Hand-over after the visit to a paper and film converter.

He needs pneumatic crush slitting knifeholders: units that hang on a guide bar above a hardened anvil roll and press a free-turning circular blade onto it, so that the web parts. His present ones are heavy, and need tools to move. With our other customers I expect 400 a year.

**Fixed by his machine**
- Guide bar: 59.4 mm tall, 34.9 mm deep. Its 60° dovetail flanks would meet the front face 45 mm apart. Some bars carry a module 0.8 rack on the ledge.
- With each holder we supply a short plain bar for one pair of 3/8 in bolts, 304.8 mm apart.
- Parked blade axis: 174.8 mm below the bar's centre line, 74.9 mm in front of its mounting face.
- Anvil surface: 259.2 mm below the bar's centre line.
- Blades: 150 x 3 mm, 80 mm bore, reground down to 130 mm.
- Air: 5.5 bar, through hose of 3.2 mm bore.

**What it must do**
- Stand beside its neighbour at 50.8 mm slits.
- Press with at least 350 N at 4.1 bar, with new and reground blades. Pressure is set and read on each holder.
- Run at 250 m/min.
- Lift the blade off the anvil by itself if the air fails.
- Move along the bar without tools, then hold against a 100 N push.
- Change blades on the bar, with no loose screws over the web. The blade's open side must be able to face left or right.
- Cover more than half of the blade's edge.
- Stay within 170 mm above the bar's centre line.
- Weigh under 5 kg without the bar; one person lifts it on.
- Live with paper dust and lint.

Aim for a factory cost of 450 euros without the bar.

The designer's answer:

**1. What the slit and the anvil demand**

A new blade meets the anvil after 259.2 - 174.8 - 75 = 9.4 mm. A 130 mm blade needs 10 mm more, so the working stroke is 19.4 mm. I give the ram 25.4 mm.

Neighbours stand 50.8 mm apart, so the bodies are 44.5 mm wide. The widest feature, the dust bellows, is 46 mm.

**2. 350 N from a narrow cylinder**

At 19.4 mm the air must supply 350 N for the blade, about 150 N for the return spring and about 55 N of friction, less about 23 N of moving weight. That is 532 N, or 1,300 mm² at 4.1 bar.

- *Round piston:* it needs a 41 mm bore. Two 16 mm rods under it can stand at most 25 mm apart, so the blade swings more for the same bush clearance.
- *Oval piston, chosen:* 26 mm wide on a 36 mm pitch gives 36 x 26 + π x 13² = 1,467 mm², or 601 N. Both rods and the spring stand in line under it, with the rods 36 mm apart.

**3. Lifting without air**

A double-acting cylinder would leave the blade down when the supply fails. A spring of 1.8 mm wire, 11.2 mm mean diameter and 25 coils has a rate of 81,500 x 1.8⁴ / (8 x 11.2³ x 25) = 3.05 N/mm. It pushes with 91 N parked and 169 N at full stroke, against 23 N of weight. One 3/2 toggle valve then does the switching.

**4. Guiding a blade that is off the piston's centre**

The blade axis is 12 mm behind the piston's centre. The highest blade force, with friction left out, is 601 - 120 + 23 = 504 N, so the couple is about 6.1 Nm. The guide rod runs in two lined bushes with centres 28.1 mm apart, which take 217 N each. The second rod's bush sits in the bottom plate and stops the blade from swinging. That plate's screw holes are wide, so a fixture can set the cant before the screws are tightened.

Both rods are 16 mm C45 steel, induction hardened and ground. A nitrile bellows keeps lint off them.

**5. Moving by hand, holding by air**

A clamp screw would need a tool or a strong wrist for every move. I use the 5.5 bar supply instead. The rear knob's shaft is a valve spool: pushed down, it feeds a brass brake shoe; pulled up 3 mm, it vents it.

The shoe's oval head has 20 x 16 + π x 8² = 521 mm² and presses on the bar's upper flank with 287 N. The gib under the lower flank takes the reaction. A set screw takes up the gib's wear. The same shaft carries an eight-tooth pinion for bars with a rack.

With the brake vented, the holder could run off a bar's open end and fall, blade and all. Our bar therefore has an M5 cap screw in its front face, 8 mm from each end. Its head stands 5 mm proud and stops the back plate. Thread lock keeps the screw from working loose.

**6. A blade that comes off sideways**

A fork with a bearing on each side would mean drawing the axle at every change. I carry the blade from one 10 mm wall of the guard and leave the other side open. A double-row angular contact bearing, 17 x 40 x 17.5 mm, spans the blade's plane and takes the tilting load. At 250 m/min a 130 mm blade turns at 612 rpm.

The clamp ring has keyholes: loosen three screws, turn it 17° and lift it over their heads. A spring-loaded pin holds the hub meanwhile.

**7. Turning the cartridge round**

Guard, axle and wheel form a cartridge that slides onto a dovetail from the front, either way round. A latch pin catches it, engaging 2.5 mm. An M8 screw with two 15° cones then pushes two plungers against the guard's flank, which also draws the guard up to the plate. Each newton of push costs about 1.18 N·mm of torque (0.22 thread, 0.46 cone, 0.50 bore) at a friction of 0.15, so 4 Nm gives about 3.4 kN.

**8. Materials and processes at 400 a year**

The mass limit makes the large pieces aluminium. The cost aim rules out castings: each would need tooling and still need its bores machined. It also makes the regulator, gauge and toggle valve bought cartridges.

- *Bodies, blocks, plates, gib, guard:* 6061-T6, milled from bar or plate and anodised. This asks for rounded inside corners and drillings under ten diameters deep.
- *Lower body:* cylinder bore polished to Ra 0.4, then hard-anodised.
- *Dovetail:* 7075-T6, because its narrow tongue holds the lock thread and both plunger bores.
- *Guide bar:* extruded, sawn to 340 mm, flanks milled.
- *Piston and brake shoe:* milled, with seal grooves open all round for a disc cutter.
- *Hub, axle, ring, clamp:* C45, turned and nickel-plated, with hub and axle seats masked.
- *Traverse shaft:* 303 stainless, turned and hobbed.
- *Lock screw and plungers:* 42CrMo4, hardened to 45 HRC.
- *Blade:* O1 tool steel at 60 HRC, ground last.
- *Bellows:* moulded nitrile. *Gasket:* die-cut nitrile.

**9. Bought parts**

Regulator, gauge, toggle valve, barbed fittings, hose, orifice, bearing with nut and tab washer, lined bushes, O-rings, dowels, ball plugs, tapped balls, E-clip and standard screws.

**10. Order of assembly**

1. Build the axle, lock pin, latch, wheel, blade and clamp into the guard.
2. Press dowels and guide bushes into the lower body. Add the back plate, brake shoe, gear and valve blocks with spool and knob, and the gib.
3. Press the rods into the dovetail. Fit lock screw, plungers, key pins and bellows.
4. Slide the rods through the bottom plate. Square the drawn-out ram in a fixture and tighten the plate.
5. Fit the spring, piston and rod screws, then snap the bellows onto the plate.
6. Fit the cartridges, elbow and hose to the upper body. Close it on its gasket and connect the hose to the tee.
7. Latch and lock the cartridge, slide the holder onto the bar and set the gib. Then fit the bar's two stop screws with thread lock.

**11. Check against the brief**

| Target | Verdict |
|---|---|
| Bar and blade-axis positions | Met: 174.8 and 74.9 mm; bar 59.4 x 34.9 mm, flanks, run on to the face, 45 mm apart |
| Bar bolts at 304.8 mm | Met |
| Rack on some bars | Module 0.8 pinion fitted; mesh to be tested |
| Blade bore and air hose | Met: 79.96 mm register, barbed tee |
| Reach down to a 130 mm blade | Met: 25.4 mm for 19.4 mm |
| 50.8 mm slits | Met: 46 mm at the bellows |
| 350 N at 4.1 bar | Calculated 449 N new and 419 N at 130 mm, with estimated friction; to be tested |
| Pressure set and read on the holder | Met |
| 250 m/min | To be tested |
| Lifts without air | Calculated for an empty cylinder: at least 91 N against 23 N of weight and up to 55 N of friction. With the toggle on, it must empty back through the regulator, so one with reverse flow must be specified; to be tested |
| Moves without tools | Met |
| Holds 100 N | With air on, about 140 N estimated at a friction of 0.17; to be tested |
| Blade change on the bar, screws kept | Screws kept: met. With the holder on the bar: met, as the cartridge slides off forwards and its blade is changed away from the web. With the cartridge in place: not shown, as the modelled way out drops the tilted blade 127 mm and the anvil lies 9.4 mm below it; a shorter way must be drawn, or the guard's lip cut back. For that, at 50.8 mm slits, the neighbours on both sides must also first be slid aside |
| Faces either way | Fits both ways; lock strength to be tested |
| Over half the edge covered | Met: about 246° |
| 170 mm above the bar's centre | Met: 150.2 mm with the knob up |
| Under 5 kg | About 4.4 kg estimated; to be weighed |
| Dust | To be tested |
| 450 euros | Not costed; to be priced at 400 a year before release |

Trade-offs and open points:
- The down force falls as the spring shortens.
- The brake lets go if the supply fails. Then, as in every move by hand, only the stop screws keep the holder on our bar. They cost 12 mm of travel at each end, and one must come out with a 4 mm key to hang a holder or take it off. The lost 100 N hold stays open: he must say whether he needs it without air; if so, the brake's feed needs a check valve.
- The converter's own bars miss this need: there the holder could still run off an open end and fall, blade and all. Before release they must get a removable stop at each end. Either he agrees to have the same M5 holes tapped, or we must design a stop that clamps on. The model has no stop for his bars.
- The jaws are short and unlined, so the holder must be pushed near the bar or it wedges.
- On a plain bar the pinion turns free.
- The latch balls sit under the dovetail plate and want a fingernail. The gib screws want a long key with the ram down.
- Nothing evens the load between the two plungers, so the lock screw must bear either one alone; this has to be worked out at 3.4 kN.
- The latch window leaves 1.6 mm of guard beside the dovetail socket. With the cartridge turned round, the plungers press on that side, so that is the case to calculate at the same push before release, and then to load-test.

design.py (build123d, millimetres) builds the pieces and their assembly, and ends with product, the parts list, where each made piece names the folder of its shop programs. Part 1 of 3:

FILE: design.py
from collections import namedtuple
from functools import cache
from math import cos, degrees, pi, radians, sin, tan

from build123d import *


UP, DOWN, FRONT, REAR, FAR, NEAR = (0, 0, 1), (0, 0, -1), (1, 0, 0), (-1, 0, 0), (0, 1, 0), (0, -1, 0)
ABOVE = (Align.CENTER, Align.CENTER, Align.MIN)
CUT = Mode.SUBTRACT
FLANK = tan(radians(30))  # of both 60 degree dovetails, and of the lead-ins
POINT = tan(radians(31))  # of a 118 degree drill
PORT_D = 4.83  # air ports: 10-32 UNF
NUT_THREAD = 16.87  # bearing lock nut N-03: 0.664-32
PITCH = {2: 0.4, 3: 0.5, 4: 0.7, PORT_D: 0.794, 5: 0.8, 8: 1.25, 10: 1.5, NUT_THREAD: 0.794}

# Holes stand in rows: size, depth, the way of the tool, the mouths, and the depth drilled before a tap or reamer.
Holes = namedtuple("Holes", "kind d depth way places pilot lead")


def drilled(d, depth, way, *places):
    return Holes("drill", d, depth, way, places, depth, 0)


def sunk(d, depth, way, *places):
    return Holes("flat", d, depth, way, places, depth, 0)


def reamed(d, depth, way, *places, lead=0):
    return Holes("ream", d, depth, way, places, depth + 1, lead)


def bored(d, depth, way, *places, lead=0):
    return Holes("bore", d, depth, way, places, depth, lead)


def tapped(d, depth, way, *places, pilot=None):
    return Holes("tap", d, depth, way, places, pilot or depth + 3 * PITCH[d], 0)


def pilot_d(row):
    return {"tap": round(row.d - PITCH.get(row.d, 0), 1), "ream": round(row.d - (0.1 if row.d <= 3 else 0.2 if row.d <= 13 else 0.5), 1)}.get(row.kind, row.d)


def at_z(points, z):
    return [(x, y, z) for x, y in points]


def ring_of(radius, count, start):
    return [(radius * cos(radians(start + k * 360 / count)), radius * sin(radians(start + k * 360 / count))) for k in range(count)]


def groove(r, root, z, width):
    return [(r, z - width / 2), (root, z - width / 2), (root, z + width / 2), (r, z + width / 2)]


# The stack, from the floor up; x counts from the blade's axis, y from its plane.
WIDTH, STROKE = 44.5, 25.4
HALF = WIDTH / 2
BLADE_D, NECK_H, DOVE_T, BELLOWS_H, PLATE_T, LOWER_H, GASKET_T, UPPER_H = 150, 96, 10, 13, 5, 96, 0.5, 73.5
AXIS_Z = BLADE_D / 2
DOVE_Z = AXIS_Z + NECK_H
PLATE_Z = DOVE_Z + DOVE_T + BELLOWS_H
LOWER_Z = PLATE_Z + PLATE_T
MOUNT_Z = LOWER_Z + LOWER_H
UPPER_Z = MOUNT_Z + GASKET_T
BAR_Z, BAR_FACE = AXIS_Z + 174.8, -74.9  # the guide bar's centre line and mounting face
BODY_BACK, BODY_FRONT, CORNER_R, EDGE_R = -30.5, 50.5, 3, 2

# Cylinder
CYL_X, ROD_PITCH, BORE_W, PISTON_W, PISTON_H = 12, 36, 26, 25.7, 22
GUIDE_X, ALIGN_X = CYL_X - ROD_PITCH / 2, CYL_X + ROD_PITCH / 2
BORE_H, BORE_LEAD = PISTON_H + STROKE - GASKET_T, 0.8
SEAL_CORD, SEAL_ROOT, SEAL_W, SEAL_Z = 2.5, 21.8, 3.3, -5
ROD_D, ROD_FIT, SPIGOT_D, SPIGOT_FIT, SPIGOT_L, ROD_FLATS = 16, 0.03, 12, 0.06, 10, 14  # f7, for wrapped bushes
BUSH_D, BUSH_FIT, GUIDE_BUSH_L, SOCKET_H, SPRING_HOLE, SPRING_SEAT = 18, 0.05, 20, 10, 14, 14
RETURN_SPRING = dict(wire=1.8, outer=13, active_coils=25, free_length=114, fitted_length=84)
SPRING_FLOOR = LOWER_H + GASKET_T - PISTON_H + SPRING_SEAT - RETURN_SPRING["fitted_length"]
PISTON_HOLES = dict(
    guide_head=sunk(18, 6, DOWN, (-ROD_PITCH / 2, 0, 0)),
    align_head=sunk(11, 6, DOWN, (ROD_PITCH / 2, 0, 0)),
    guide_seal=sunk(13.8, 1.15, DOWN, (-ROD_PITCH / 2, 0, -6)),
    align_seal=sunk(7.6, 0.8, DOWN, (ROD_PITCH / 2, 0, -6)),
    guide_screw=drilled(10.5, 7, DOWN, (-ROD_PITCH / 2, 0, -6)),
    align_screw=drilled(5.5, 7, DOWN, (ROD_PITCH / 2, 0, -6)),
    guide_socket=sunk(ROD_D + 0.2, SOCKET_H, UP, (-ROD_PITCH / 2, 0, -PISTON_H)),
    align_socket=sunk(ROD_D + 0.6, SOCKET_H, UP, (ROD_PITCH / 2, 0, -PISTON_H)),
    spring=sunk(SPRING_HOLE, SPRING_SEAT, UP, (0, 0, -PISTON_H)))

# Bellows and its two collars
COLLAR_W, LIP_W, TOP_NECK, TOP_COLLAR, FOOT_NECK, FOOT_COLLAR = 24, 27.5, 3, 5, 4, 5.5
FOLDS, FOLD_STEP, FOLD_WALL, CREST_R, BEAD_T, BEAD_GRIP = 3, 1.8, 0.8, 21.7, 2.4, 0.6
ROOT_R = 16.7  # the first root stands 1.6 clear of the upper bead, for the mandrel's steel
BEAD_RIM = 5  # a flat rim stiffens the lower bead and lies on the dovetail
ROD_Z = DOVE_Z + DOVE_T + FOOT_COLLAR
ROD_L = UPPER_Z - PISTON_H + SOCKET_H - ROD_Z
ROD_PROFILE = [(0, -SPIGOT_L), (SPIGOT_D / 2 - 0.4, -SPIGOT_L), ((SPIGOT_D + SPIGOT_FIT) / 2, 1.2 - SPIGOT_L),
               ((SPIGOT_D + SPIGOT_FIT) / 2, -1.5), (SPIGOT_D / 2 - 0.4, -1.5), (SPIGOT_D / 2 - 0.4, 0),
               ((ROD_D - ROD_FIT) / 2, 0), ((ROD_D - ROD_FIT) / 2, ROD_L - 1), (ROD_D / 2 - 0.6, ROD_L), (0, ROD_L)]
GUIDE_FLATS, ALIGN_FLATS = (1, 9), (ROD_L - 24, ROD_L - 12)  # for a spanner
GUIDE_THREAD, ALIGN_THREAD = tapped(10, 17, DOWN, (0, 0, ROD_L)), tapped(5, 16, DOWN, (0, 0, ROD_L))

# Lower body and bottom plate
SCREW_Y = 16.2
REAR_SCREWS, FRONT_SCREWS = ([(x, y) for y in (-SCREW_Y, SCREW_Y)] for x in (-24.7, 38.8))
PLATE_SCREWS = REAR_SCREWS + [(45, y) for y in (-SCREW_Y, SCREW_Y)]
DOWELS, BREATHERS = [(CYL_X, y) for y in (-17.6, 17.6)], [(CYL_X, y) for y in (-3.4, 3.4)]
MOUNT_SCREWS = [(y, z) for y in (-14, 14) for z in (-34, -72)]  # from the top
MOUNT_DOWELS = [(y, -53) for y in (-14, 14)]  # keep the blade plumb to the bar
GASKET_SHEET, GASKET_BORE = 0.6, BORE_W + 2.4  # squeezed by a sixth, it spreads 0.9 and stays clear of the piston
GASKET_HOLES = sunk(4.4, GASKET_SHEET, UP, *at_z(REAR_SCREWS + FRONT_SCREWS, 0)), sunk(3, GASKET_SHEET, UP, *at_z(DOWELS, 0))
LABEL_W, LABEL_H, LABEL_T, LABEL_R = 33, 56.5, 0.4, 3
LOWER_HOLES = dict(
    bushes=reamed(BUSH_D, LOWER_H - BORE_H, DOWN, (GUIDE_X, 0, LOWER_H - BORE_H), lead=0.4),
    lower_bush=bored(BUSH_D, GUIDE_BUSH_L, UP, (GUIDE_X, 0, 0), lead=0.4),
    rod=drilled(17.5, LOWER_H - BORE_H, DOWN, (ALIGN_X, 0, LOWER_H - BORE_H)),
    spring=sunk(SPRING_HOLE, LOWER_H - BORE_H - SPRING_FLOOR, DOWN, (CYL_X, 0, LOWER_H - BORE_H)),
    body_screws=tapped(4, 16, DOWN, *at_z(REAR_SCREWS + FRONT_SCREWS, LOWER_H)),
    dowels=reamed(2.97, 5, DOWN, *at_z(DOWELS, LOWER_H)),
    plate_screws=tapped(4, 11, UP, *at_z(PLATE_SCREWS, 0)),
    breathers=drilled(3, SPRING_FLOOR, UP, *at_z(BREATHERS, 0)),
    mount_screws=tapped(5, 10, FRONT, *[(BODY_BACK, y, LOWER_H + z) for y, z in MOUNT_SCREWS]),
    mount_dowels=reamed(2.97, 5, FRONT, *[(BODY_BACK, y, LOWER_H + z) for y, z in MOUNT_DOWELS]),
    vent=drilled(3, 12, FRONT, (BODY_BACK, 0, LOWER_H - BORE_H + 3)))
PLATE_HOLES = dict(
    bush=bored(BUSH_D, PLATE_T + TOP_COLLAR, UP, (ALIGN_X, 0, -TOP_COLLAR), lead=0.4),
    rod=drilled(17.5, PLATE_T + TOP_COLLAR, UP, (GUIDE_X, 0, -TOP_COLLAR)),
    breathers=drilled(3, PLATE_T + TOP_COLLAR, UP, *at_z(BREATHERS, -TOP_COLLAR)),
    screws=drilled(4.8, PLATE_T, UP, *at_z(PLATE_SCREWS, 0)),  # wide: the rods centre the bush, and a fixture sets the cant
    heads=sunk(8.4, 2.3, UP, *at_z(PLATE_SCREWS, 0)))

# Upper body
STEP_X, STEP_H, STEP_R, SLOT_W, SLOT_H, SLOT_END = 2, 4, 3, 8, 6, -2
REAR_H = UPPER_H - STEP_H
REG_Z, GAUGE_Z, VALVE_Z, GALLERY_X = 57, 33, 12.5, 15
CARTRIDGE_BORE, CARTRIDGE_R, RING_ROOT, RING_W = 11, 5.45, 4.3, 2  # for O-rings 8.5 x 1.5
NOSE_BORE, NOSE_R, NOSE_ROOT = 9, 4.45, 3.3  # for O-rings 6.5 x 1.5, which pass the cross holes untouched
GAUGE_D, GAUGE_SUNK, REG_MOUTH, REG_MOUTH_L = 26, 9, 12.2, 9.5  # the wide mouth lets the ring by the set screw's thread
REG_SCREW, GAUGE_SCREW, ORIFICE_X = 44.5, 27.5, 28
REG_WAIST, GAUGE_WAIST, VALVE_WAIST = (BODY_FRONT - x for x in (GALLERY_X, GAUGE_SCREW, ORIFICE_X))  # depths of the innermost cross holes
OUTER_RING, NOSE_RING, NOSE_END, BORE_END = -5, 5.7, 8.5, 2  # deeper than the waist
CARTRIDGES = [(REG_Z, REG_WAIST), (GAUGE_Z, GAUGE_WAIST), (VALVE_Z, VALVE_WAIST)]
VALVE_COLLAR, VALVE_SUNK, VALVE_SEAT, VALVE_SCREW_Y = 12.4, 1.2, 2.2, 7.9  # the two screw heads clamp the valve by its collar
POCKET_W, POCKET_L, POCKET_Z, POCKET_FLOOR = 24, 46, 42.5, -1.5  # for the elbow and its hose
HEAD_ROOM_W, HEAD_ROOM_H = 18, 1  # lets the air spread over the piston
UPPER_HOLES = dict(
    rear_heads=sunk(7.6, 4.2, DOWN, *at_z(REAR_SCREWS, REAR_H)),
    front_heads=sunk(7.6, 4.8, DOWN, *at_z(FRONT_SCREWS, UPPER_H)),
    screws_above=drilled(4.5, 34, DOWN, *at_z(REAR_SCREWS, REAR_H), *at_z(FRONT_SCREWS, UPPER_H)),
    screws_below=drilled(4.5, 40, UP, *at_z(REAR_SCREWS + FRONT_SCREWS, 0)),
    gallery_above=tapped(5, 6, DOWN, (GALLERY_X, 0, UPPER_H), pilot=UPPER_H - GAUGE_Z - 4),
    gallery_below=tapped(5, 6, UP, (GALLERY_X, 0, HEAD_ROOM_H), pilot=GAUGE_Z + 4),
    orifice=tapped(5, 8.5, UP, (ORIFICE_X, 0, HEAD_ROOM_H), pilot=VALVE_Z - 1),
    dowels=drilled(3.1, 4, UP, *at_z(DOWELS, 0)),
    gauge_case=sunk(GAUGE_D + 0.5, GAUGE_SUNK, REAR, (BODY_FRONT, 0, GAUGE_Z)),
    regulator_mouth=sunk(REG_MOUTH, REG_MOUTH_L, REAR, (BODY_FRONT, 0, REG_Z)),
    regulator=reamed(CARTRIDGE_BORE, REG_WAIST + BORE_END - REG_MOUTH_L, REAR, (BODY_FRONT - REG_MOUTH_L, 0, REG_Z), lead=0.5),
    gauge=reamed(CARTRIDGE_BORE, GAUGE_WAIST + BORE_END - GAUGE_SUNK, REAR, (BODY_FRONT - GAUGE_SUNK, 0, GAUGE_Z), lead=0.4),
    valve_seat=sunk(VALVE_COLLAR + 0.1, VALVE_SEAT, REAR, (BODY_FRONT, 0, VALVE_Z)),
    valve=reamed(CARTRIDGE_BORE, VALVE_WAIST + BORE_END - VALVE_SEAT, REAR, (BODY_FRONT - VALVE_SEAT, 0, VALVE_Z), lead=0.4),
    noses=reamed(NOSE_BORE, 5.5, REAR, *[(BODY_FRONT - waist - BORE_END - 1.25, 0, z) for z, waist in CARTRIDGES], lead=0.45),
    valve_heads=sunk(6, VALVE_SEAT, REAR, *[(BODY_FRONT, y, VALVE_Z) for y in (-VALVE_SCREW_Y, VALVE_SCREW_Y)]),
    valve_screws=tapped(3, 6.5, REAR, *[(BODY_FRONT - VALVE_SEAT, y, VALVE_Z) for y in (-VALVE_SCREW_Y, VALVE_SCREW_Y)]),
    port=tapped(PORT_D, 8.5, FRONT, (POCKET_FLOOR, 0, REG_Z), pilot=10),
    set_screws=tapped(5, HALF - 3, FAR, (REG_SCREW, -HALF, REG_Z), (GAUGE_SCREW, -HALF, GAUGE_Z), pilot=HALF - 0.5))

# Mount: x counts from the body's back, z from the top of the back plate.
WEB_T, JAW_T, PLAY = 9.5, 19.2, 0.05
BAR_MID, BAR_HALF = BAR_Z - MOUNT_Z, 22.5  # the bar's flanks, run on to its face, stand 45 apart
JAW_ROOT, GIB_ROOT = BAR_MID + BAR_HALF + PLAY, BAR_MID - BAR_HALF - PLAY
JAW_RISE = (JAW_T - WEB_T) * FLANK
LEDGE_X, LEDGE_Z, FOOT_Z, HEEL_X, HEEL_Z, RELIEF_X, RELIEF_Z = -17.8, -94.5, -118.3, -10.3, -110.3, -1.5, -97
BACK_PROFILE = [(0, 0), (-JAW_T, 0), (-JAW_T, JAW_ROOT - JAW_RISE), (-WEB_T, JAW_ROOT), (-WEB_T, LEDGE_Z), (LEDGE_X, LEDGE_Z),
                (LEDGE_X, FOOT_Z), (HEEL_X, FOOT_Z), (HEEL_X, HEEL_Z), (RELIEF_X, HEEL_Z), (RELIEF_X, RELIEF_Z), (0, RELIEF_Z)]
GIB_BACK, GIB_STEP, GIB_SEAT, GIB_FRONT, GIB_EASE = -27.3, -77.8, -92.6, -WEB_T - 0.2, 3
# The gib screws' heads pass under the bottom plate; with the ram down, a long key reaches them between the bellows' folds.
GIB_SCREW_Y, GIB_SCREW_Z, NOTCH_X, NOTCH_Y, NOTCH_Z, NOTCH_R = 17.6, -105.5, -6.5, 12, -98.8, 3.2
CHANNEL_W, CHANNEL_T = 7, 1.5  # the cylinder breathes through it
SHOE_X, SHOE_PITCH, SHOE_SLOT, SHOE_W, SHOE_FACE, SHOE_EASE = -14, 27.6, 6.4, 6.25, 18, 45  # its ends are eased to lead onto the bar
SHOE_HEEL = SHOE_X - SHOE_W / 2
SHOE_TIP = JAW_ROOT - PLAY + (SHOE_HEEL + WEB_T) * FLANK
# The shoe's head is its piston, and runs in the gear block; off the bar it drops 0.6 and lands on the jaw
HEAD_X, HEAD_PITCH, HEAD_BORE, HEAD_BORE_H, HEAD_W, HEAD_H, SKIRT_ROOM = -21.7, 20, 16, 9, 15.8, 7, 17.4
SHOE_DROP, SHOE_RISE, SHOE_CORD, SHOE_ROOT, SHOE_GROOVE, SHOE_RING_Z = 0.6, 1, 2, 12.8, 2.7, 4.4
BLOCK_SCREWS = [(-5.5, y) for y in (-SCREW_Y, SCREW_Y)]
BACK_HOLES = dict(
    mount_heads=sunk(9.2, 5.3, FRONT, *[(-WEB_T, y, z) for y, z in MOUNT_SCREWS]),
    mount_screws=drilled(5.5, WEB_T, FRONT, *[(-WEB_T, y, z) for y, z in MOUNT_SCREWS]),
    dowels=reamed(3.03, WEB_T, FRONT, *[(-WEB_T, y, z) for y, z in MOUNT_DOWELS]),
    gib_screws=drilled(6.2, NOTCH_X - LEDGE_X, REAR, *[(NOTCH_X, y, GIB_SCREW_Z) for y in (-GIB_SCREW_Y, GIB_SCREW_Y)]),
    block_screws=tapped(5, 9.5, DOWN, *at_z(BLOCK_SCREWS, 0)),
    set_screw=tapped(5, LEDGE_Z - FOOT_Z + 1.6, UP, ((LEDGE_X + HEEL_X) / 2, 0, FOOT_Z)))
GIB_HOLES = dict(screws=tapped(5, LEDGE_X - GIB_BACK + 1.6, REAR, *[(LEDGE_X, y, GIB_SCREW_Z) for y in (-GIB_SCREW_Y, GIB_SCREW_Y)]))

# Guide bar: x counts from its dovetail face, z from its centre line; 3/8 in bolts at 304.8 hold it to the beam.
BAR_L, BAR_Y, BAR_T, BAR_ROOT, BAR_TIP, BOLT_PITCH = 340, 45, BODY_BACK - WEB_T - PLAY - BAR_FACE, -10.4, -1.2, 304.8
BAR_DOVETAIL = [(BAR_ROOT, BAR_HALF + BAR_ROOT * FLANK), (BAR_TIP, BAR_HALF + BAR_TIP * FLANK), (0, BAR_HALF + BAR_TIP * FLANK)]
BAR_SPINE = [(BAR_ROOT, -26.9), (-17, -26.9), (-17, -24.4), (-19.5, -24.4), (-19.5, -11.6), (-32.3, -11.6), (-32.3, -9),
             (-BAR_T, -9), (-BAR_T, 26.2), (-17, 26.2), (-17, 32.5), (BAR_ROOT, 32.5)]
BAR_BOLTS = [(0, y, 6) for y in (-BOLT_PITCH / 2, BOLT_PITCH / 2)]
BAR_STOP_Y, BAR_STOP_Z = 162, -8  # a screw's head near each end keeps the holder on the bar
BAR_HOLES = dict(heads=sunk(15, 10.5, REAR, *BAR_BOLTS), bolts=drilled(10.5, BAR_T, REAR, *BAR_BOLTS),
                 stops=tapped(5, 14, REAR, *[(0, y, BAR_STOP_Z) for y in (-BAR_STOP_Y, BAR_STOP_Y)]))

# Gear block, valve block and traverse shaft
BLOCK_BACK, BLOCK_FRONT, RIB_HALF, FOOT_T, SKIRT_H, GEAR_H, VALVE_H = -44, -12.5, 5, 5, 9, 25.5, 44.5
BLOCK_R, FOOT_R, SKIRT_X = 3, 5.5, -JAW_T - 0.2
SHAFT_X, SHAFT_Y, KNOB_LIFT = -36, -14.3, 3
RECESS_X, RECESS_Y, RECESS_H, RECESS_R, TEE_X, TEE_Y, TEE_Z, TEE_LEDGE = -27, -5.8, 5.5, 5.5, -15.5, -17.8, 35, 25.5
FEED_X, FEED_Z, BRAKE_X, BRAKE_Y, BRAKE_Z, CROSS_Z, PLUG_BORE = -24.8, 17, -18.5, -13, 9.2, 28.5, 1.97
TIE_SCREWS = [(-36, 0), (-7, 0)]
# Each port opens into a V groove round the spool, so that the O-rings meet only 30 degree ramps
PORT_GROOVE, EXHAUST_W, EXHAUST_T = 4.4, 3, 0.6
PORT_GROOVE_R = CARTRIDGE_BORE / 2 + PORT_GROOVE / 2 * FLANK
COLLAR_D, COLLAR_T = 13, 2
GEAR_HOLES = dict(
    shaft=drilled(9, GEAR_H + SKIRT_H, DOWN, (SHAFT_X, SHAFT_Y, GEAR_H)),
    collar=sunk(COLLAR_D + 0.5, COLLAR_T + KNOB_LIFT, DOWN, (SHAFT_X, SHAFT_Y, GEAR_H)),
    seal=sunk(5.2, 0.8, DOWN, (BRAKE_X, BRAKE_Y, GEAR_H)),
    brake=drilled(2.7, GEAR_H - HEAD_BORE_H + 1, DOWN, (BRAKE_X, BRAKE_Y, GEAR_H)),
    feet=drilled(5.5, FOOT_T, UP, *at_z(BLOCK_SCREWS, 0)),
    tie_heads=sunk(7.6, SKIRT_H + 4.5, UP, *at_z(TIE_SCREWS, -SKIRT_H)),
    ties=drilled(4.5, GEAR_H + SKIRT_H, UP, *at_z(TIE_SCREWS, -SKIRT_H)))
VALVE_HOLES = dict(
    spool=reamed(CARTRIDGE_BORE, VALVE_H - RECESS_H + 1, UP, (SHAFT_X, SHAFT_Y, 0), lead=0.4),
    ties=tapped(4, 10.5, UP, *at_z(TIE_SCREWS, 0)),
    feed=tapped(5, 6, UP, (FEED_X, TEE_Y, 0), pilot=TEE_Z),
    brake=drilled(2.7, BRAKE_Z, UP, (BRAKE_X, BRAKE_Y, 0)),
    port=tapped(PORT_D, 5.5, REAR, (TEE_X, TEE_Y, TEE_Z), pilot=TEE_X - FEED_X),
    spool_ports=reamed(PLUG_BORE, 19, REAR, (BLOCK_FRONT, TEE_Y, FEED_Z), (BLOCK_FRONT, BRAKE_Y, BRAKE_Z)),
    cross=reamed(PLUG_BORE, HALF + BRAKE_Y, FAR, (FEED_X, -HALF, CROSS_Z)),
    riser=reamed(PLUG_BORE, VALVE_H - CROSS_Z, DOWN, (FEED_X, BRAKE_Y, VALVE_H)))
# Raised with the knob, the pinion keeps 3 of its face in a rack on the bar's ledge; this plain bar has none, so it turns free
MODULE, TEETH, SHIFT, PINION_H = 0.8, 8, 0.3, 9.7
PINION_R, SPOOL_R, WAIST_R, HOB_NECK_R, STUB_R, STUB_L = MODULE * (TEETH / 2 + 1 + SHIFT), CARTRIDGE_BORE / 2 - 0.03, 4, 2.3, 3.98, 20
SHAFT_Z = -SKIRT_H - PINION_H
SHAFT_SEAM = GEAR_H - SHAFT_Z
COLLAR_Z, SHOULDER_Z = SHAFT_SEAM - KNOB_LIFT - COLLAR_T, SHAFT_SEAM + VALVE_H - RECESS_H + 1

# Knob down, the exhaust ring stands in its land under the brake port; knob up, the supply ring in its land above it
RING_LAP, RING_FLANK, RING_CONE = 1, 1.3, 2.8
SPOOL_RINGS = EXHAUST_RING, SUPPLY_RING, TOP_RING = [SHAFT_SEAM + z for z in (
    BRAKE_Z - PORT_GROOVE / 2 - RING_LAP, BRAKE_Z + PORT_GROOVE / 2 + RING_LAP - KNOB_LIFT, FEED_Z + 5)]

SHAFT_PROFILE = [(0, 0), (PINION_R, 0), (PINION_R, PINION_H), (HOB_NECK_R, PINION_H), (HOB_NECK_R, PINION_H + 11),
                 (WAIST_R, PINION_H + 11), (WAIST_R, COLLAR_Z), (COLLAR_D / 2, COLLAR_Z), (COLLAR_D / 2, COLLAR_Z + COLLAR_T),
                 (WAIST_R, COLLAR_Z + COLLAR_T), (WAIST_R, EXHAUST_RING - RING_CONE), (SPOOL_R, EXHAUST_RING - RING_FLANK),
                 *groove(SPOOL_R, RING_ROOT, EXHAUST_RING, RING_W), *groove(SPOOL_R, RING_ROOT, SUPPLY_RING, RING_W),
                 (SPOOL_R, SUPPLY_RING + RING_FLANK), (WAIST_R, SUPPLY_RING + RING_CONE),
                 (WAIST_R, TOP_RING - 2), (SPOOL_R, TOP_RING - 2), *groove(SPOOL_R, RING_ROOT, TOP_RING, RING_W),
                 (SPOOL_R, SHOULDER_Z - 0.5), (SPOOL_R - 0.3, SHOULDER_Z), (STUB_R, SHOULDER_Z), (STUB_R, SHOULDER_Z + STUB_L - 0.5),
                 (STUB_R - 0.5, SHOULDER_Z + STUB_L), (0, SHOULDER_Z + STUB_L)]
SHAFT_THREAD = tapped(4, 10, DOWN, (0, 0, SHOULDER_Z + STUB_L))
KNOB_D, KNOB_H, KNOB_EDGE, KNOB_SCREW_Z, FLAT_R, FLAT_L = 16, 36.5, 1, 8, 3.5, 6
KNOB_PROFILE = [(0, 0), (KNOB_D / 2 - 0.5, 0), (KNOB_D / 2, 0.5), (KNOB_D / 2, KNOB_H - KNOB_EDGE), (KNOB_D / 2 - KNOB_EDGE, KNOB_H), (0, KNOB_H)]
KNOB_HOLES = dict(stub=sunk(8.1, STUB_L + 0.5, UP, (0, 0, 0)), head=sunk(7.5, 4.2, DOWN, (0, 0, KNOB_H)),
                  screw=drilled(4.5, KNOB_H - STUB_L, DOWN, (0, 0, KNOB_H)),
                  set_screw=tapped(4, 6, NEAR, (0, KNOB_D / 2, KNOB_SCREW_Z)))

# Dovetail and its lock: z counts from the plate's underside, but LATCH_Z from the blade's axis.
DOVE_BACK, DOVE_FRONT, DOVE_R, DOVE_NOSE = -40, 46.5, 4, 8
THROAT, TONGUE_H, TONGUE_HALF, STOP_H, RAMP_H, RAMP_Y, TONGUE_R = 9.5, 8, 13.7, 9.5, 4, 12.4, 2
NEAR_NECK, FAR_NECK = THROAT - 0.25, THROAT - PLAY  # the plungers take up the play, and the far flank locates the blade
FLARE_X, FLARE = 23, 0.7  # the socket's ends push the loosened plungers back
NECK_HALF, TOP_HALF, SHOULDER_H, SOCKET_DEPTH = 30.2, 25, 3.7, 8.3
LATCH_Y, LATCH_Z, LATCH_TRAVEL, LATCH_PROUD, LATCH_PIN_D = 17, 89.5, 3.5, 2.5, 3.6  # the pin stands about 1.5 diameters from the side
LOCK_Y, LOCK_Z, LOCK_L, LOCK_THREAD, PLUNGER_XS, CONE_ANGLE = 5, -3, 64, 12, (9, -9), 15
LOCK_TORQUE = 4  # Nm, to tighten the lock screw
# Each cone rises from a rounded neck and lies in a plunger's saddle; one turn back, the shoulder behind it stops on the plunger's side
LOCK_R, LOCK_NECK, NECK_FILLET, SADDLE_R, PLUNGER_R, LOCK_TRAVEL = 3.3, 2.1, 0.5, 4, 2.45, 1.25
PLUNGER_END, PLUNGER_EDGE = 2.5, 0.4  # loosened, the plunger's chamfered end clears the neck and its fillet
KEY_PIN_X, KEY_PIN_Y, KEY_FLAT, KEY_FLAT_L = 2.5, -4, 1.45, 3  # a pin across a flat keeps each plunger in, and from turning
LOCK_X, WEDGE = DOVE_FRONT - 0.2, tan(radians(CONE_ANGLE))
CONE_R = LOCK_NECK + NECK_FILLET - NECK_FILLET / tan(radians(45 - CONE_ANGLE / 2))  # where the cone, run on, meets the shoulder
TOUCH_R = CONE_R + (PLUNGER_R + LOCK_TRAVEL) * WEDGE  # on the plunger's axis
LOCK_STOPS = [x - LOCK_X - PLUNGER_R - LOCK_TRAVEL for x in PLUNGER_XS[::-1]]
LOCK_PROFILE = [(0, -LOCK_L), (LOCK_R - 0.5, -LOCK_L), (LOCK_R, 0.5 - LOCK_L),
                *[p for stop in LOCK_STOPS for p in ((LOCK_R, stop), (CONE_R, stop), (LOCK_R, stop + (LOCK_R - CONE_R) / WEDGE))],
                (LOCK_R, -LOCK_THREAD - 0.7), (4, -LOCK_THREAD), (4, -0.6), (3.4, 0), (0, 0)]
LOCK_KEY, LOCK_SOCKET = 4, 4.5
LOCK_SOCKET_HOLE = drilled(LOCK_KEY + 0.1, LOCK_SOCKET + 1, DOWN, (0, 0, 0))
PLUNGER_L, KEY_FLAT_Z = LOCK_Y + THROAT - LOCK_Z * FLANK, LOCK_Y - KEY_PIN_Y  # from the screw's axis
PLUNGER_PROFILE = [(0, PLUNGER_END), (PLUNGER_R - PLUNGER_EDGE, PLUNGER_END), (PLUNGER_R, PLUNGER_END + PLUNGER_EDGE),
                   (PLUNGER_R, PLUNGER_L + 1.6), (0, PLUNGER_L + 1.6)]
SADDLE = Pos(0, 0, TOUCH_R) * Rot(0, -CONE_ANGLE, 0) * Pos(0, 0, -SADDLE_R)  # its axis is this frame's x
DOVE_HOLES = dict(
    rods=bored(SPIGOT_D, SPIGOT_L + 1, DOWN, *[(x, 0, DOVE_T + FOOT_COLLAR) for x in (GUIDE_X, ALIGN_X)], lead=0.4),
    latch=sunk(LATCH_PIN_D + 0.9, LATCH_PROUD + 1, UP, *[(0, y, 0) for y in (-LATCH_Y, LATCH_Y)]),
    keys=reamed(1.99, 8.3, UP, *[(x + KEY_PIN_X, KEY_PIN_Y, -TONGUE_H) for x in PLUNGER_XS]),
    spot_faces=sunk(5.6, TONGUE_HALF - THROAT + 0.2, FAR, *[(x, -TONGUE_HALF, LOCK_Z) for x in PLUNGER_XS]),
    plungers=drilled(5, TONGUE_HALF + LOCK_Y - 1, FAR, *[(x, -TONGUE_HALF, LOCK_Z) for x in PLUNGER_XS]),
    lock=tapped(8, LOCK_THREAD + 4, REAR, (DOVE_FRONT, LOCK_Y, LOCK_Z), pilot=LOCK_L + 1.5))

# Guard: z counts from the blade's axis.
GUARD_R, GUARD_IN, GUARD_CUT, NECK_R, WALL_T = 80.15, 77, -41, 13, 10
LIP_T, LIP_Z, LIP_R, LIP_FILLET = 5, 61, 66.8, 12
STOP_ROOM_W, STOP_ROOM_Z, END_SLOT = 29, 87.3, 3.2
WINDOW_L, WINDOW_H, LATCH_SLOT, LATCH_SLOT_DEPTH = 44, 7, 2.2, 10
LATCH_BAR_D, LATCH_BAR_L, LATCH_BALL, LATCH_PIN_L = 2, 70, 6, 30
LATCH_SPRING = dict(wire=0.3, outer=3.4, active_coils=9, free_length=13, fitted_length=9)
LATCH_PIN_R, LATCH_PIN_Z = LATCH_PIN_D / 2, NECK_H + LATCH_PROUD - LATCH_PIN_L
LATCH_PIN_PROFILE = [(0, 0), (LATCH_PIN_R, 0), (LATCH_PIN_R, LATCH_PIN_L - 0.5), (LATCH_PIN_R - 0.5, LATCH_PIN_L), (0, LATCH_PIN_L)]
LATCH_PIN_HOLE = reamed(LATCH_BAR_D + 0.02, LATCH_PIN_D, REAR, (LATCH_PIN_R, 0, LATCH_Z - LATCH_PIN_Z))
SCREW_R, PIN_TRAVEL, BUTTON_T, FLANGE_D, FLANGE_SUNK, FLANGE_SCREW_R = 35, 3, 2.8, 50, 3, 20.5
AXLE_SCREWS = [(0, 0), *ring_of(FLANGE_SCREW_R, 4, 45)]
PIN_SPRING = dict(wire=0.45, outer=7.8, active_coils=2, free_length=9.5, fitted_length=6)
PIN_FLOOR = BUTTON_T + PIN_SPRING["fitted_length"]
BUTTON_R, PIN_R, PIN_L = 4.2, 2.5, 14.3  # guided at both button and shank
CLIP_GROOVE = groove(PIN_R, 2, WALL_T + 0.75 / 2, 0.75)
LOCK_PIN_PROFILE = [(0, 0), (BUTTON_R - 0.4, 0), (BUTTON_R, 0.4), (BUTTON_R, BUTTON_T), (3.2, BUTTON_T), (3.2, PIN_FLOOR - PIN_TRAVEL),
                    (PIN_R, PIN_FLOOR - PIN_TRAVEL), *CLIP_GROOVE, (PIN_R, PIN_L - 0.5), (PIN_R - 0.5, PIN_L), (0, PIN_L)]
GUARD_HOLES = dict(  # in the closed side
    flange=bored(FLANGE_D, FLANGE_SUNK, FAR, (0, HALF - WALL_T, 0)),
    heads=sunk(7.6, 4.2, NEAR, *[(x, HALF, z) for x, z in AXLE_SCREWS]),
    screws=drilled(4.5, WALL_T - FLANGE_SUNK, NEAR, *[(x, HALF, z) for x, z in AXLE_SCREWS]),
    dish=drilled(15, 0.2, NEAR, (SCREW_R, HALF, 0)),
    button=sunk(8.5, PIN_FLOOR, NEAR, (SCREW_R, HALF, 0)),
    pin=drilled(5.1, WALL_T, NEAR, (SCREW_R, HALF, 0)),
    latch=sunk(LATCH_PIN_D + 0.1, NECK_H - LATCH_PIN_Z + LATCH_SPRING["fitted_length"], DOWN, (0, LATCH_Y, NECK_H)))

# Wheel: z runs along the axle, from the blade's plane toward the open side.
BLADE_T, BLADE_BORE, EDGE_ANGLE, EDGE_LAND = 3, 80, 45, 0.2
BEVEL = (BLADE_T - EDGE_LAND) / 2 / tan(radians(EDGE_ANGLE / 2))
BLADE_PROFILE = [(BLADE_BORE / 2, -BLADE_T / 2), (BLADE_D / 2 - BEVEL, -BLADE_T / 2), (BLADE_D / 2, -EDGE_LAND / 2),
                 (BLADE_D / 2, EDGE_LAND / 2), (BLADE_D / 2 - BEVEL, BLADE_T / 2), (BLADE_BORE / 2, BLADE_T / 2)]
BEARING_BORE, BEARING_D, BEARING_W = 17, 40, 17.5  # 3203
CLAMP_D, CLAMP_T, BOSS_Z, RING_T, RING_BORE, RING_SCREW_R, HUB_BACK = 92, 4.5, 12.5, 3.3, 35, 23, -7
BOSS_D = 54  # boss and ring stand 0.5 beyond the screw heads, which keeps the holes one diameter from the rim
KEY_ANGLE, KEY_D, KEY_W, GRIPS, GRIP_D, GRIP_DEPTH = 17, 9.6, 5.5, 30, 1.5, 0.3
BEARING_Z, CLAMP_Z = BOSS_Z - BEARING_W, BLADE_T / 2
CLAMP_SCREWS, RING_SCREWS = ring_of(SCREW_R, 3, 90), ring_of(RING_SCREW_R, 3, 90)
HUB_BORE = [(BEARING_D / 2 + 0.4, BOSS_Z), (BEARING_D / 2 - 0.01, BOSS_Z - 0.7), (BEARING_D / 2 - 0.01, BEARING_Z), (17.5, BEARING_Z), (17.5, HUB_BACK)]
HUB_REAR = [(41, HUB_BACK), (41, -4), (CLAMP_D / 2 - 0.5, -4), (CLAMP_D / 2, -3.5)]
REGISTER_R, UNDERCUT_W, UNDERCUT_T = BLADE_BORE / 2 - 0.02, 1.3, 0.3  # the undercut clears the sharp edge of the blade's bore, so that it lies on the flange
UNDERCUT = groove(REGISTER_R, REGISTER_R - UNDERCUT_T, UNDERCUT_W / 2 - CLAMP_Z, UNDERCUT_W)
HUB_FRONT = [(CLAMP_D / 2, -CLAMP_Z), *UNDERCUT, (REGISTER_R, CLAMP_Z - 0.6), (BLADE_BORE / 2 - 0.4, CLAMP_Z - 0.2),
             (BOSS_D / 2, CLAMP_Z - 0.2), (BOSS_D / 2, BOSS_Z - 0.5), (BOSS_D / 2 - 0.5, BOSS_Z)]
HUB_HOLES = dict(clamp=tapped(5, 10, DOWN, *at_z(CLAMP_SCREWS, CLAMP_Z - 0.2)), ring=tapped(4, 7, DOWN, *at_z(RING_SCREWS, BOSS_Z)),
                 lock=drilled(5.5, 9, DOWN, *at_z(ring_of(SCREW_R, 3, 0), CLAMP_Z - 0.2)))  # for the lock pin
RING_PROFILE = [(RING_BORE / 2, 0), (BOSS_D / 2, 0), (BOSS_D / 2, RING_T - 0.4), (BOSS_D / 2 - 0.4, RING_T), (RING_BORE / 2, RING_T)]
RING_HOLES = dict(screws=drilled(4.3, RING_T, DOWN, *at_z(RING_SCREWS, RING_T)))  # ISO 273, fine
CLAMP_PROFILE = [(BOSS_D / 2 + 0.3, 0), (CLAMP_D / 2, 0), (CLAMP_D / 2, CLAMP_T - 1), (CLAMP_D / 2 - 1, CLAMP_T), (BOSS_D / 2 + 0.3, CLAMP_T)]
WASHER_T, NUT_D, NUT_H, KEYWAY_ANGLE, KEYWAY_W, KEYWAY_R = 1.1, 28.6, 8.4, 135, 3.2, 6.4  # for nut N-03 and washer W-03
AXLE_BACK, FLANGE_Z, AXLE_END = WALL_T - FLANGE_SUNK - HALF, HUB_BACK - 1.5, BOSS_Z + WASHER_T + NUT_H
AXLE_PROFILE = [(0, AXLE_BACK), (FLANGE_D / 2 - 0.5, AXLE_BACK), (FLANGE_D / 2 - 0.08, AXLE_BACK + 0.5), (FLANGE_D / 2 - 0.08, FLANGE_Z),
                (11.5, FLANGE_Z), (11.5, BEARING_Z), (BEARING_BORE / 2, BEARING_Z), *groove(BEARING_BORE / 2, 7.8, BOSS_Z, 2)[:3],
                (NUT_THREAD / 2, BOSS_Z + 1), (NUT_THREAD / 2, AXLE_END - 0.7), (NUT_THREAD / 2 - 0.7, AXLE_END), (0, AXLE_END)]
AXLE_HOLES = dict(rim=tapped(4, FLANGE_Z - AXLE_BACK + 1.4, UP, *at_z(ring_of(FLANGE_SCREW_R, 4, 0), AXLE_BACK)), middle=tapped(4, 8, UP, (0, 0, AXLE_BACK)))


def turn(profile, plane=Plane.XZ, mode=Mode.ADD):
    """Revolves (radius, height) points about the plane's upright axis."""
    with BuildSketch(plane) as section:
        with BuildLine():
            Polyline(profile, close=True)
        make_face()
    revolve(section.sketch, Axis(plane.origin, plane.y_dir), mode=mode)


def across(profile, width=WIDTH, y=0, mode=Mode.ADD):
    """Extrudes (x, z) points across the holder."""
    with BuildSketch(Plane.XZ.offset(-y)) as section:
        with BuildLine():
            Polyline(profile, close=True)
        make_face()
    extrude(section.sketch, width / 2, both=True, mode=mode)


def block(xs, ys, zs, mode=Mode.ADD):
    with Locations([(min(xs), min(ys), min(zs))]):
        Box(*(max(v) - min(v) for v in (xs, ys, zs)), align=Align.MIN, mode=mode)


def oval(plane, pitch, width, height, mode=Mode.ADD, rotation=0):
    with BuildSketch(plane) as plan:
        SlotCenterToCenter(pitch, width, rotation=rotation)
    extrude(plan.sketch, height, mode=mode)


def round_oval(section, pitch):
    """Carries a section on Plane.YZ round an oval."""
    for angle in (0, 180):
        extrude(section.rotate(Axis.Z, angle), pitch / 2, both=True)
        revolve((Pos(pitch / 2, 0) * section).rotate(Axis.Z, angle), Axis((pitch / 2 * cos(radians(angle)), 0, 0), DOWN), 180)


def drill(*rows):
    for row in rows:
        r, core = row.d / 2, pilot_d(row) / 2
        mouth = [(r + row.lead, 0), (r, row.lead / FLANK)] if row.lead else [(r, 0)]
        step = [(core, row.depth), (core, row.pilot)] if core < r else []
        tip = row.pilot + core * POINT * (row.kind not in ("flat", "bore"))
        for at in row.places:
            side = Plane(at, z_dir=row.way)
            turn([(0, 0), *mouth, (r, row.depth), *step, (0, tip)], Plane(at, side.x_dir, -side.y_dir), CUT)


def level(z, x=CYL_X):
    return Plane((x, 0, z), FRONT, UP)


def front_rounded(back, front, width, radius):
    with BuildSketch() as plan:
        with Locations((back, 0)):
            Rectangle(front - back, width, align=(Align.MIN, Align.CENTER))
        fillet(plan.vertices().group_by(Axis.X)[-1], radius)
    return plan.sketch


def body_plan():
    return front_rounded(BODY_BACK, BODY_FRONT, WIDTH, CORNER_R)


def label_plan():
    with BuildSketch(Plane.YZ.offset(BODY_FRONT)) as plan:
        with Locations((0, LOWER_H - LABEL_H)):
            RectangleRounded(LABEL_W, LABEL_H + 2 * LABEL_R, LABEL_R, align=(Align.CENTER, Align.MIN))
    return plan.sketch


def block_plan():
    with BuildSketch() as plan:
        Rectangle(-BLOCK_BACK, WIDTH, align=(Align.MAX, Align.CENTER))
        fillet(plan.vertices().group_by(Axis.X)[0], BLOCK_R)
    return plan.sketch


def block_bay(side, front, floor):
    """The room beside the rib of the two blocks, with its upright corner rounded."""
    with BuildPart(mode=Mode.PRIVATE) as bay:
        block((front, WIDTH), (side * RIB_HALF, side * WIDTH), (floor, UPPER_H))
        fillet(bay.edges().filter_by(Axis.Z).group_by(Axis.X)[0].sort_by(Axis.Y)[0 if side > 0 else -1], BLOCK_R)
    return bay.part


def gear_bay(side):
    with BuildPart(mode=Mode.PRIVATE) as bay:
        block((BLOCK_FRONT, WIDTH), (side * RIB_HALF, side * WIDTH), (FOOT_T, UPPER_H))
        fillet(bay.edges().filter_by(Axis.X).group_by(Axis.Z)[0].sort_by(Axis.Y)[0 if side > 0 else -1], FOOT_R)
        fillet([e for e in bay.edges().group_by(Axis.X)[0] if abs(e.center().Y) < WIDTH - 1 and e.center().Z < UPPER_H - 1], BLOCK_R)
    return bay.part


def guard_plan():
    with BuildSketch(Plane.XZ) as plan:
        Circle(GUARD_R)
        Rectangle(2 * NECK_HALF, NECK_H, align=(Align.CENTER, Align.MIN))
        fillet([v for v in plan.vertices() if abs(abs(v.X) - NECK_HALF) < 0.01 and v.Y < GUARD_R], NECK_R)
        with Locations((0, GUARD_CUT)):
            Rectangle(2 * GUARD_R, GUARD_R, align=(Align.CENTER, Align.MAX), mode=CUT)
    return plan.sketch


def guard_mouth():
    with BuildSketch(Plane.XZ) as plan:
        Circle(GUARD_IN)
        with Locations((0, LIP_Z)):
            Rectangle(2 * GUARD_R, GUARD_R, align=(Align.CENTER, Align.MIN), mode=CUT)
        fillet([v for v in plan.vertices() if abs(v.Y - LIP_Z) < 0.01], LIP_FILLET)
        Circle(LIP_R)
    return plan.sketch


def socket_stations():
    """Half the width of the dovetail socket's floor, along it."""
    half = THROAT + SOCKET_DEPTH * FLANK
    return [(-NECK_HALF, half + FLARE), (-FLARE_X, half), (FLARE_X, half), (NECK_HALF, half + FLARE)]


def keyhole_plan():
    """One keyhole: its narrow end lies at the top, the wide one clockwise from it."""
    with BuildSketch() as plan:
        SlotArc(Edge.make_circle(SCREW_R, start_angle=90 - KEY_ANGLE, end_angle=90), KEY_W)
        with Locations(ring_of(SCREW_R, 1, 90 - KEY_ANGLE)):
            Circle(KEY_D / 2)
    return plan.sketch


def make_guide_bar():
    with BuildPart() as bar:
        across([*BAR_DOVETAIL, *[(x, -z) for x, z in BAR_DOVETAIL[::-1]], *BAR_SPINE], BAR_L)
        drill(*BAR_HOLES.values())
    return bar.part


def make_back_plate():
    with BuildPart() as plate:
        across(BACK_PROFILE)
        block((-CHANNEL_T, 0), (-CHANNEL_W / 2, CHANNEL_W / 2), (FOOT_Z, 0), CUT)
        with BuildSketch(Plane.YZ.offset(NOTCH_X)):
            with Locations([(side * (NOTCH_Y + HALF), NOTCH_Z - HALF) for side in (-1, 1)]):
                RectangleRounded(WIDTH, WIDTH, NOTCH_R)
        extrude(amount=-NOTCH_X, mode=CUT)
        oval(level(0, SHOE_X), SHOE_PITCH, SHOE_SLOT, JAW_ROOT - JAW_RISE, CUT, 90)
        drill(*BACK_HOLES.values())
    return plate.part


def gib_crown():
    """The gib's top edge at its front face; the ends are eased to lead onto the bar."""
    top = GIB_ROOT - (GIB_FRONT + WEB_T) * FLANK
    return [(-HALF - GIB_EASE, top - 2 * GIB_EASE), (GIB_EASE - HALF, top), (HALF - GIB_EASE, top), (HALF + GIB_EASE, top - 2 * GIB_EASE)]


def make_gib():
    with BuildPart() as gib:
        with BuildSketch(Plane.YZ.offset(GIB_FRONT)):
            Polygon(*[(HALF + GIB_EASE, FOOT_Z), *gib_crown()[::-1], (-HALF - GIB_EASE, FOOT_Z)], align=None)
        extrude(amount=JAW_T + GIB_FRONT, dir=REAR, taper=-30)
        block((-JAW_T, GIB_FRONT), (-HALF, HALF), (GIB_SEAT, 0), Mode.INTERSECT)
        block((GIB_BACK, LEDGE_X), (-HALF, HALF), (FOOT_Z, GIB_STEP))
        drill(*GIB_HOLES.values())
    return gib.part

def make_brake_shoe():
    with BuildPart() as shoe:
        oval(level(SHOE_DROP, SHOE_X), SHOE_PITCH, SHOE_W, SHOE_TIP - SHOE_W, rotation=90)
        for side in (-1, 0, 1):
            split(bisect_by=Plane((SHOE_HEEL, side * SHOE_FACE / 2, SHOE_TIP), z_dir=Vector(-FLANK, 0, 1).rotate(Axis.Z, side * SHOE_EASE)))
        with BuildSketch(level(SHOE_DROP, HEAD_X)):
            Rectangle(WIDTH, WIDTH)
            SlotCenterToCenter(HEAD_PITCH, HEAD_W, rotation=90, mode=CUT)
        extrude(amount=-SHOE_DROP - SHOE_RISE, mode=CUT)
        oval(level(SHOE_DROP, HEAD_X), HEAD_PITCH, HEAD_W, HEAD_H, rotation=90)
        oval(level(SHOE_RING_Z - SHOE_GROOVE / 2, HEAD_X), HEAD_PITCH, HEAD_BORE, SHOE_GROOVE, CUT, 90)
        oval(level(SHOE_RING_Z - SHOE_GROOVE / 2, HEAD_X), HEAD_PITCH, SHOE_ROOT, SHOE_GROOVE, rotation=90)
    return shoe.part


def make_gear_block():
    with BuildPart() as gear:
        extrude(Pos(0, 0, -SKIRT_H) * block_plan(), SKIRT_H + GEAR_H)
        block((SKIRT_X, 0), (-HALF, HALF), (-SKIRT_H, 0), CUT)
        oval(level(0, HEAD_X), HEAD_PITCH, SKIRT_ROOM, -SKIRT_H, CUT, 90)
        oval(level(0, HEAD_X), HEAD_PITCH, HEAD_BORE, HEAD_BORE_H, CUT, 90)
        seat = gear.faces().filter_by(Plane.XY).sort_by(Axis.Z)[1]
        chamfer(seat.inner_wires()[0].edges(), BORE_LEAD * FLANK, BORE_LEAD, reference=seat)
        add([gear_bay(side) for side in (-1, 1)], mode=CUT)
        drill(*GEAR_HOLES.values())
    return gear.part


def make_valve_block():
    with BuildPart() as valve:
        extrude(block_plan(), VALVE_H)
        add([block_bay(-1, BLOCK_FRONT, 0), block_bay(1, BLOCK_FRONT, 0), block_bay(-1, TEE_X, TEE_LEDGE)], mode=CUT)
        with BuildSketch(Plane.XY.offset(VALVE_H)):
            with Locations((RECESS_X, RECESS_Y)):
                RectangleRounded(WIDTH, WIDTH, RECESS_R, align=Align.MAX)
        extrude(amount=-RECESS_H, mode=CUT)
        for z in (BRAKE_Z, FEED_Z):
            turn([(0, -PORT_GROOVE / 2), (CARTRIDGE_BORE / 2, -PORT_GROOVE / 2), (PORT_GROOVE_R, 0), (CARTRIDGE_BORE / 2, PORT_GROOVE / 2), (0, PORT_GROOVE / 2)],
                 Plane((SHAFT_X, SHAFT_Y, z), FRONT, NEAR), CUT)
        block((BLOCK_BACK, SHAFT_X), (SHAFT_Y - EXHAUST_W / 2, SHAFT_Y + EXHAUST_W / 2), (0, EXHAUST_T), CUT)
        drill(*VALVE_HOLES.values())
    return valve.part


def tooth_gap():
    """The room between two involute teeth."""
    pressure, root = radians(20), PINION_R - 2.25 * MODULE
    base, start = MODULE * TEETH / 2 * cos(pressure), (pi / 2 - 2 * SHIFT * tan(pressure)) / TEETH - tan(pressure) + pressure
    flank = [Vector(base / cos(a), 0).rotate(Axis.Z, degrees(start + tan(a) - a)) for a in map(radians, (0, 20, 30, 37, 42, 47))]
    with BuildSketch() as gap:
        with BuildLine():
            Polyline((root, 0), flank[0] * root / base, flank[0])
            Spline(flank)
            Line(flank[-1], (flank[-1].X + MODULE, 0))
            mirror(about=Plane.XZ)
        make_face()
    return gap.face()


def make_traverse_shaft():
    with BuildPart() as shaft:
        turn(SHAFT_PROFILE)
        extrude([tooth_gap().rotate(Axis.Z, k * 360 / TEETH) for k in range(TEETH)], PINION_H, dir=UP, mode=CUT)
        block((-STUB_R, STUB_R), (FLAT_R, STUB_R), [SHOULDER_Z + KNOB_SCREW_Z + s * FLAT_L / 2 for s in (-1, 1)], CUT)
        drill(SHAFT_THREAD)
    return shaft.part


def make_traverse_knob():
    with BuildPart() as knob:
        turn(KNOB_PROFILE)
        drill(*KNOB_HOLES.values())
    return knob.part


def make_upper_body():
    with BuildPart() as body:
        extrude(body_plan(), UPPER_H)
        fillet([e for e in body.edges().group_by(Axis.Z)[-1] if e.center().X > BODY_BACK + 1], EDGE_R)
        across([(BODY_BACK, REAR_H), (STEP_X, REAR_H), (STEP_X + STEP_H, UPPER_H), (BODY_BACK, UPPER_H)], mode=CUT)
        fillet(body.edges().filter_by(Axis.Y).sort_by_distance((STEP_X, 0, REAR_H))[0], STEP_R)
        oval(Plane((BODY_BACK, 0, POCKET_Z), UP, FRONT), POCKET_L - POCKET_W, POCKET_W, POCKET_FLOOR - BODY_BACK, CUT)
        oval(level(REAR_H, BODY_BACK), 2 * (SLOT_END - BODY_BACK) - SLOT_W, SLOT_W, -SLOT_H, CUT)
        oval(level(0), ROD_PITCH, HEAD_ROOM_W, HEAD_ROOM_H, CUT)
        drill(*UPPER_HOLES.values())
    return body.part


def make_gasket():
    with BuildPart() as gasket:
        extrude(body_plan(), GASKET_SHEET)
        oval(level(0), ROD_PITCH, GASKET_BORE, GASKET_SHEET, CUT)
        drill(*GASKET_HOLES)
    return gasket.part


def make_lower_body():
    with BuildPart() as body:
        extrude(body_plan(), LOWER_H)
        oval(level(LOWER_H), ROD_PITCH, BORE_W, -BORE_H, CUT)
        top = body.faces().sort_by(Axis.Z)[-1]
        chamfer(top.inner_wires()[0].edges(), BORE_LEAD * FLANK, BORE_LEAD, reference=top)
        extrude(label_plan(), -LABEL_T, mode=CUT)
        drill(*LOWER_HOLES.values())
    return body.part


def make_bottom_plate():
    with BuildPart() as plate:
        extrude(body_plan(), PLATE_T)
        oval(level(0), ROD_PITCH, COLLAR_W, -TOP_NECK)
        oval(level(-TOP_NECK), ROD_PITCH, LIP_W, TOP_NECK - TOP_COLLAR)
        drill(*PLATE_HOLES.values())
    return plate.part


def make_piston():
    with BuildPart() as piston:
        oval(Plane.XY, ROD_PITCH, PISTON_W, -PISTON_H)
        oval(level(SEAL_Z - SEAL_W / 2, 0), ROD_PITCH, BORE_W, SEAL_W, CUT)
        oval(level(SEAL_Z - SEAL_W / 2, 0), ROD_PITCH, SEAL_ROOT, SEAL_W)
        drill(*PISTON_HOLES.values())
    return piston.part


def rod(flats, thread):
    with BuildPart() as blank:
        turn(ROD_PROFILE)
        for side in (-1, 1):
            block((-ROD_D, ROD_D), (side * ROD_FLATS / 2, side * ROD_D), flats, CUT)
        drill(thread)
    return blank.part


def make_guide_rod():
    return rod(GUIDE_FLATS, GUIDE_THREAD)


def make_alignment_rod():
    return rod(ALIGN_FLATS, ALIGN_THREAD)


def bellows_line():
    """The middle of the wall, as (radius, height): in and out from web to web."""
    webs = [BELLOWS_H - 0.1 - FOLD_WALL / 2 - k * FOLD_STEP for k in range(2 * FOLDS)]
    radii = [COLLAR_W / 2 + 1, *[ROOT_R if k % 2 else CREST_R for k in range(2 * FOLDS - 1)], COLLAR_W / 2 + 1]
    with BuildLine(mode=Mode.PRIVATE) as line:
        for k, z in enumerate(webs):
            Line((radii[k], z), (radii[k + 1], z))
            if z > webs[-1]:
                ThreePointArc((radii[k + 1], z), (radii[k + 1] + (-1) ** k * FOLD_STEP / 2, z - FOLD_STEP / 2), (radii[k + 1], z - FOLD_STEP))
    return line.wire()


def bellows_section():
    with BuildSketch(Plane.YZ, mode=Mode.PRIVATE) as section:
        make_face(bellows_line().offset_2d(FOLD_WALL / 2).edges())
        for z, width, height in ((0.1, BEAD_RIM, FOLD_WALL), (0.1, BEAD_T, FOOT_NECK - 0.2), (BELLOWS_H - TOP_NECK + 0.1, BEAD_T, TOP_NECK - 0.2)):
            with Locations((COLLAR_W / 2 - BEAD_GRIP, z)):  # the beads are stretched over the collars
                Rectangle(width, height, align=Align.MIN)
    return section.sketch


def make_bellows():
    with BuildPart() as bellows:
        round_oval(bellows_section(), ROD_PITCH)
    return bellows.part
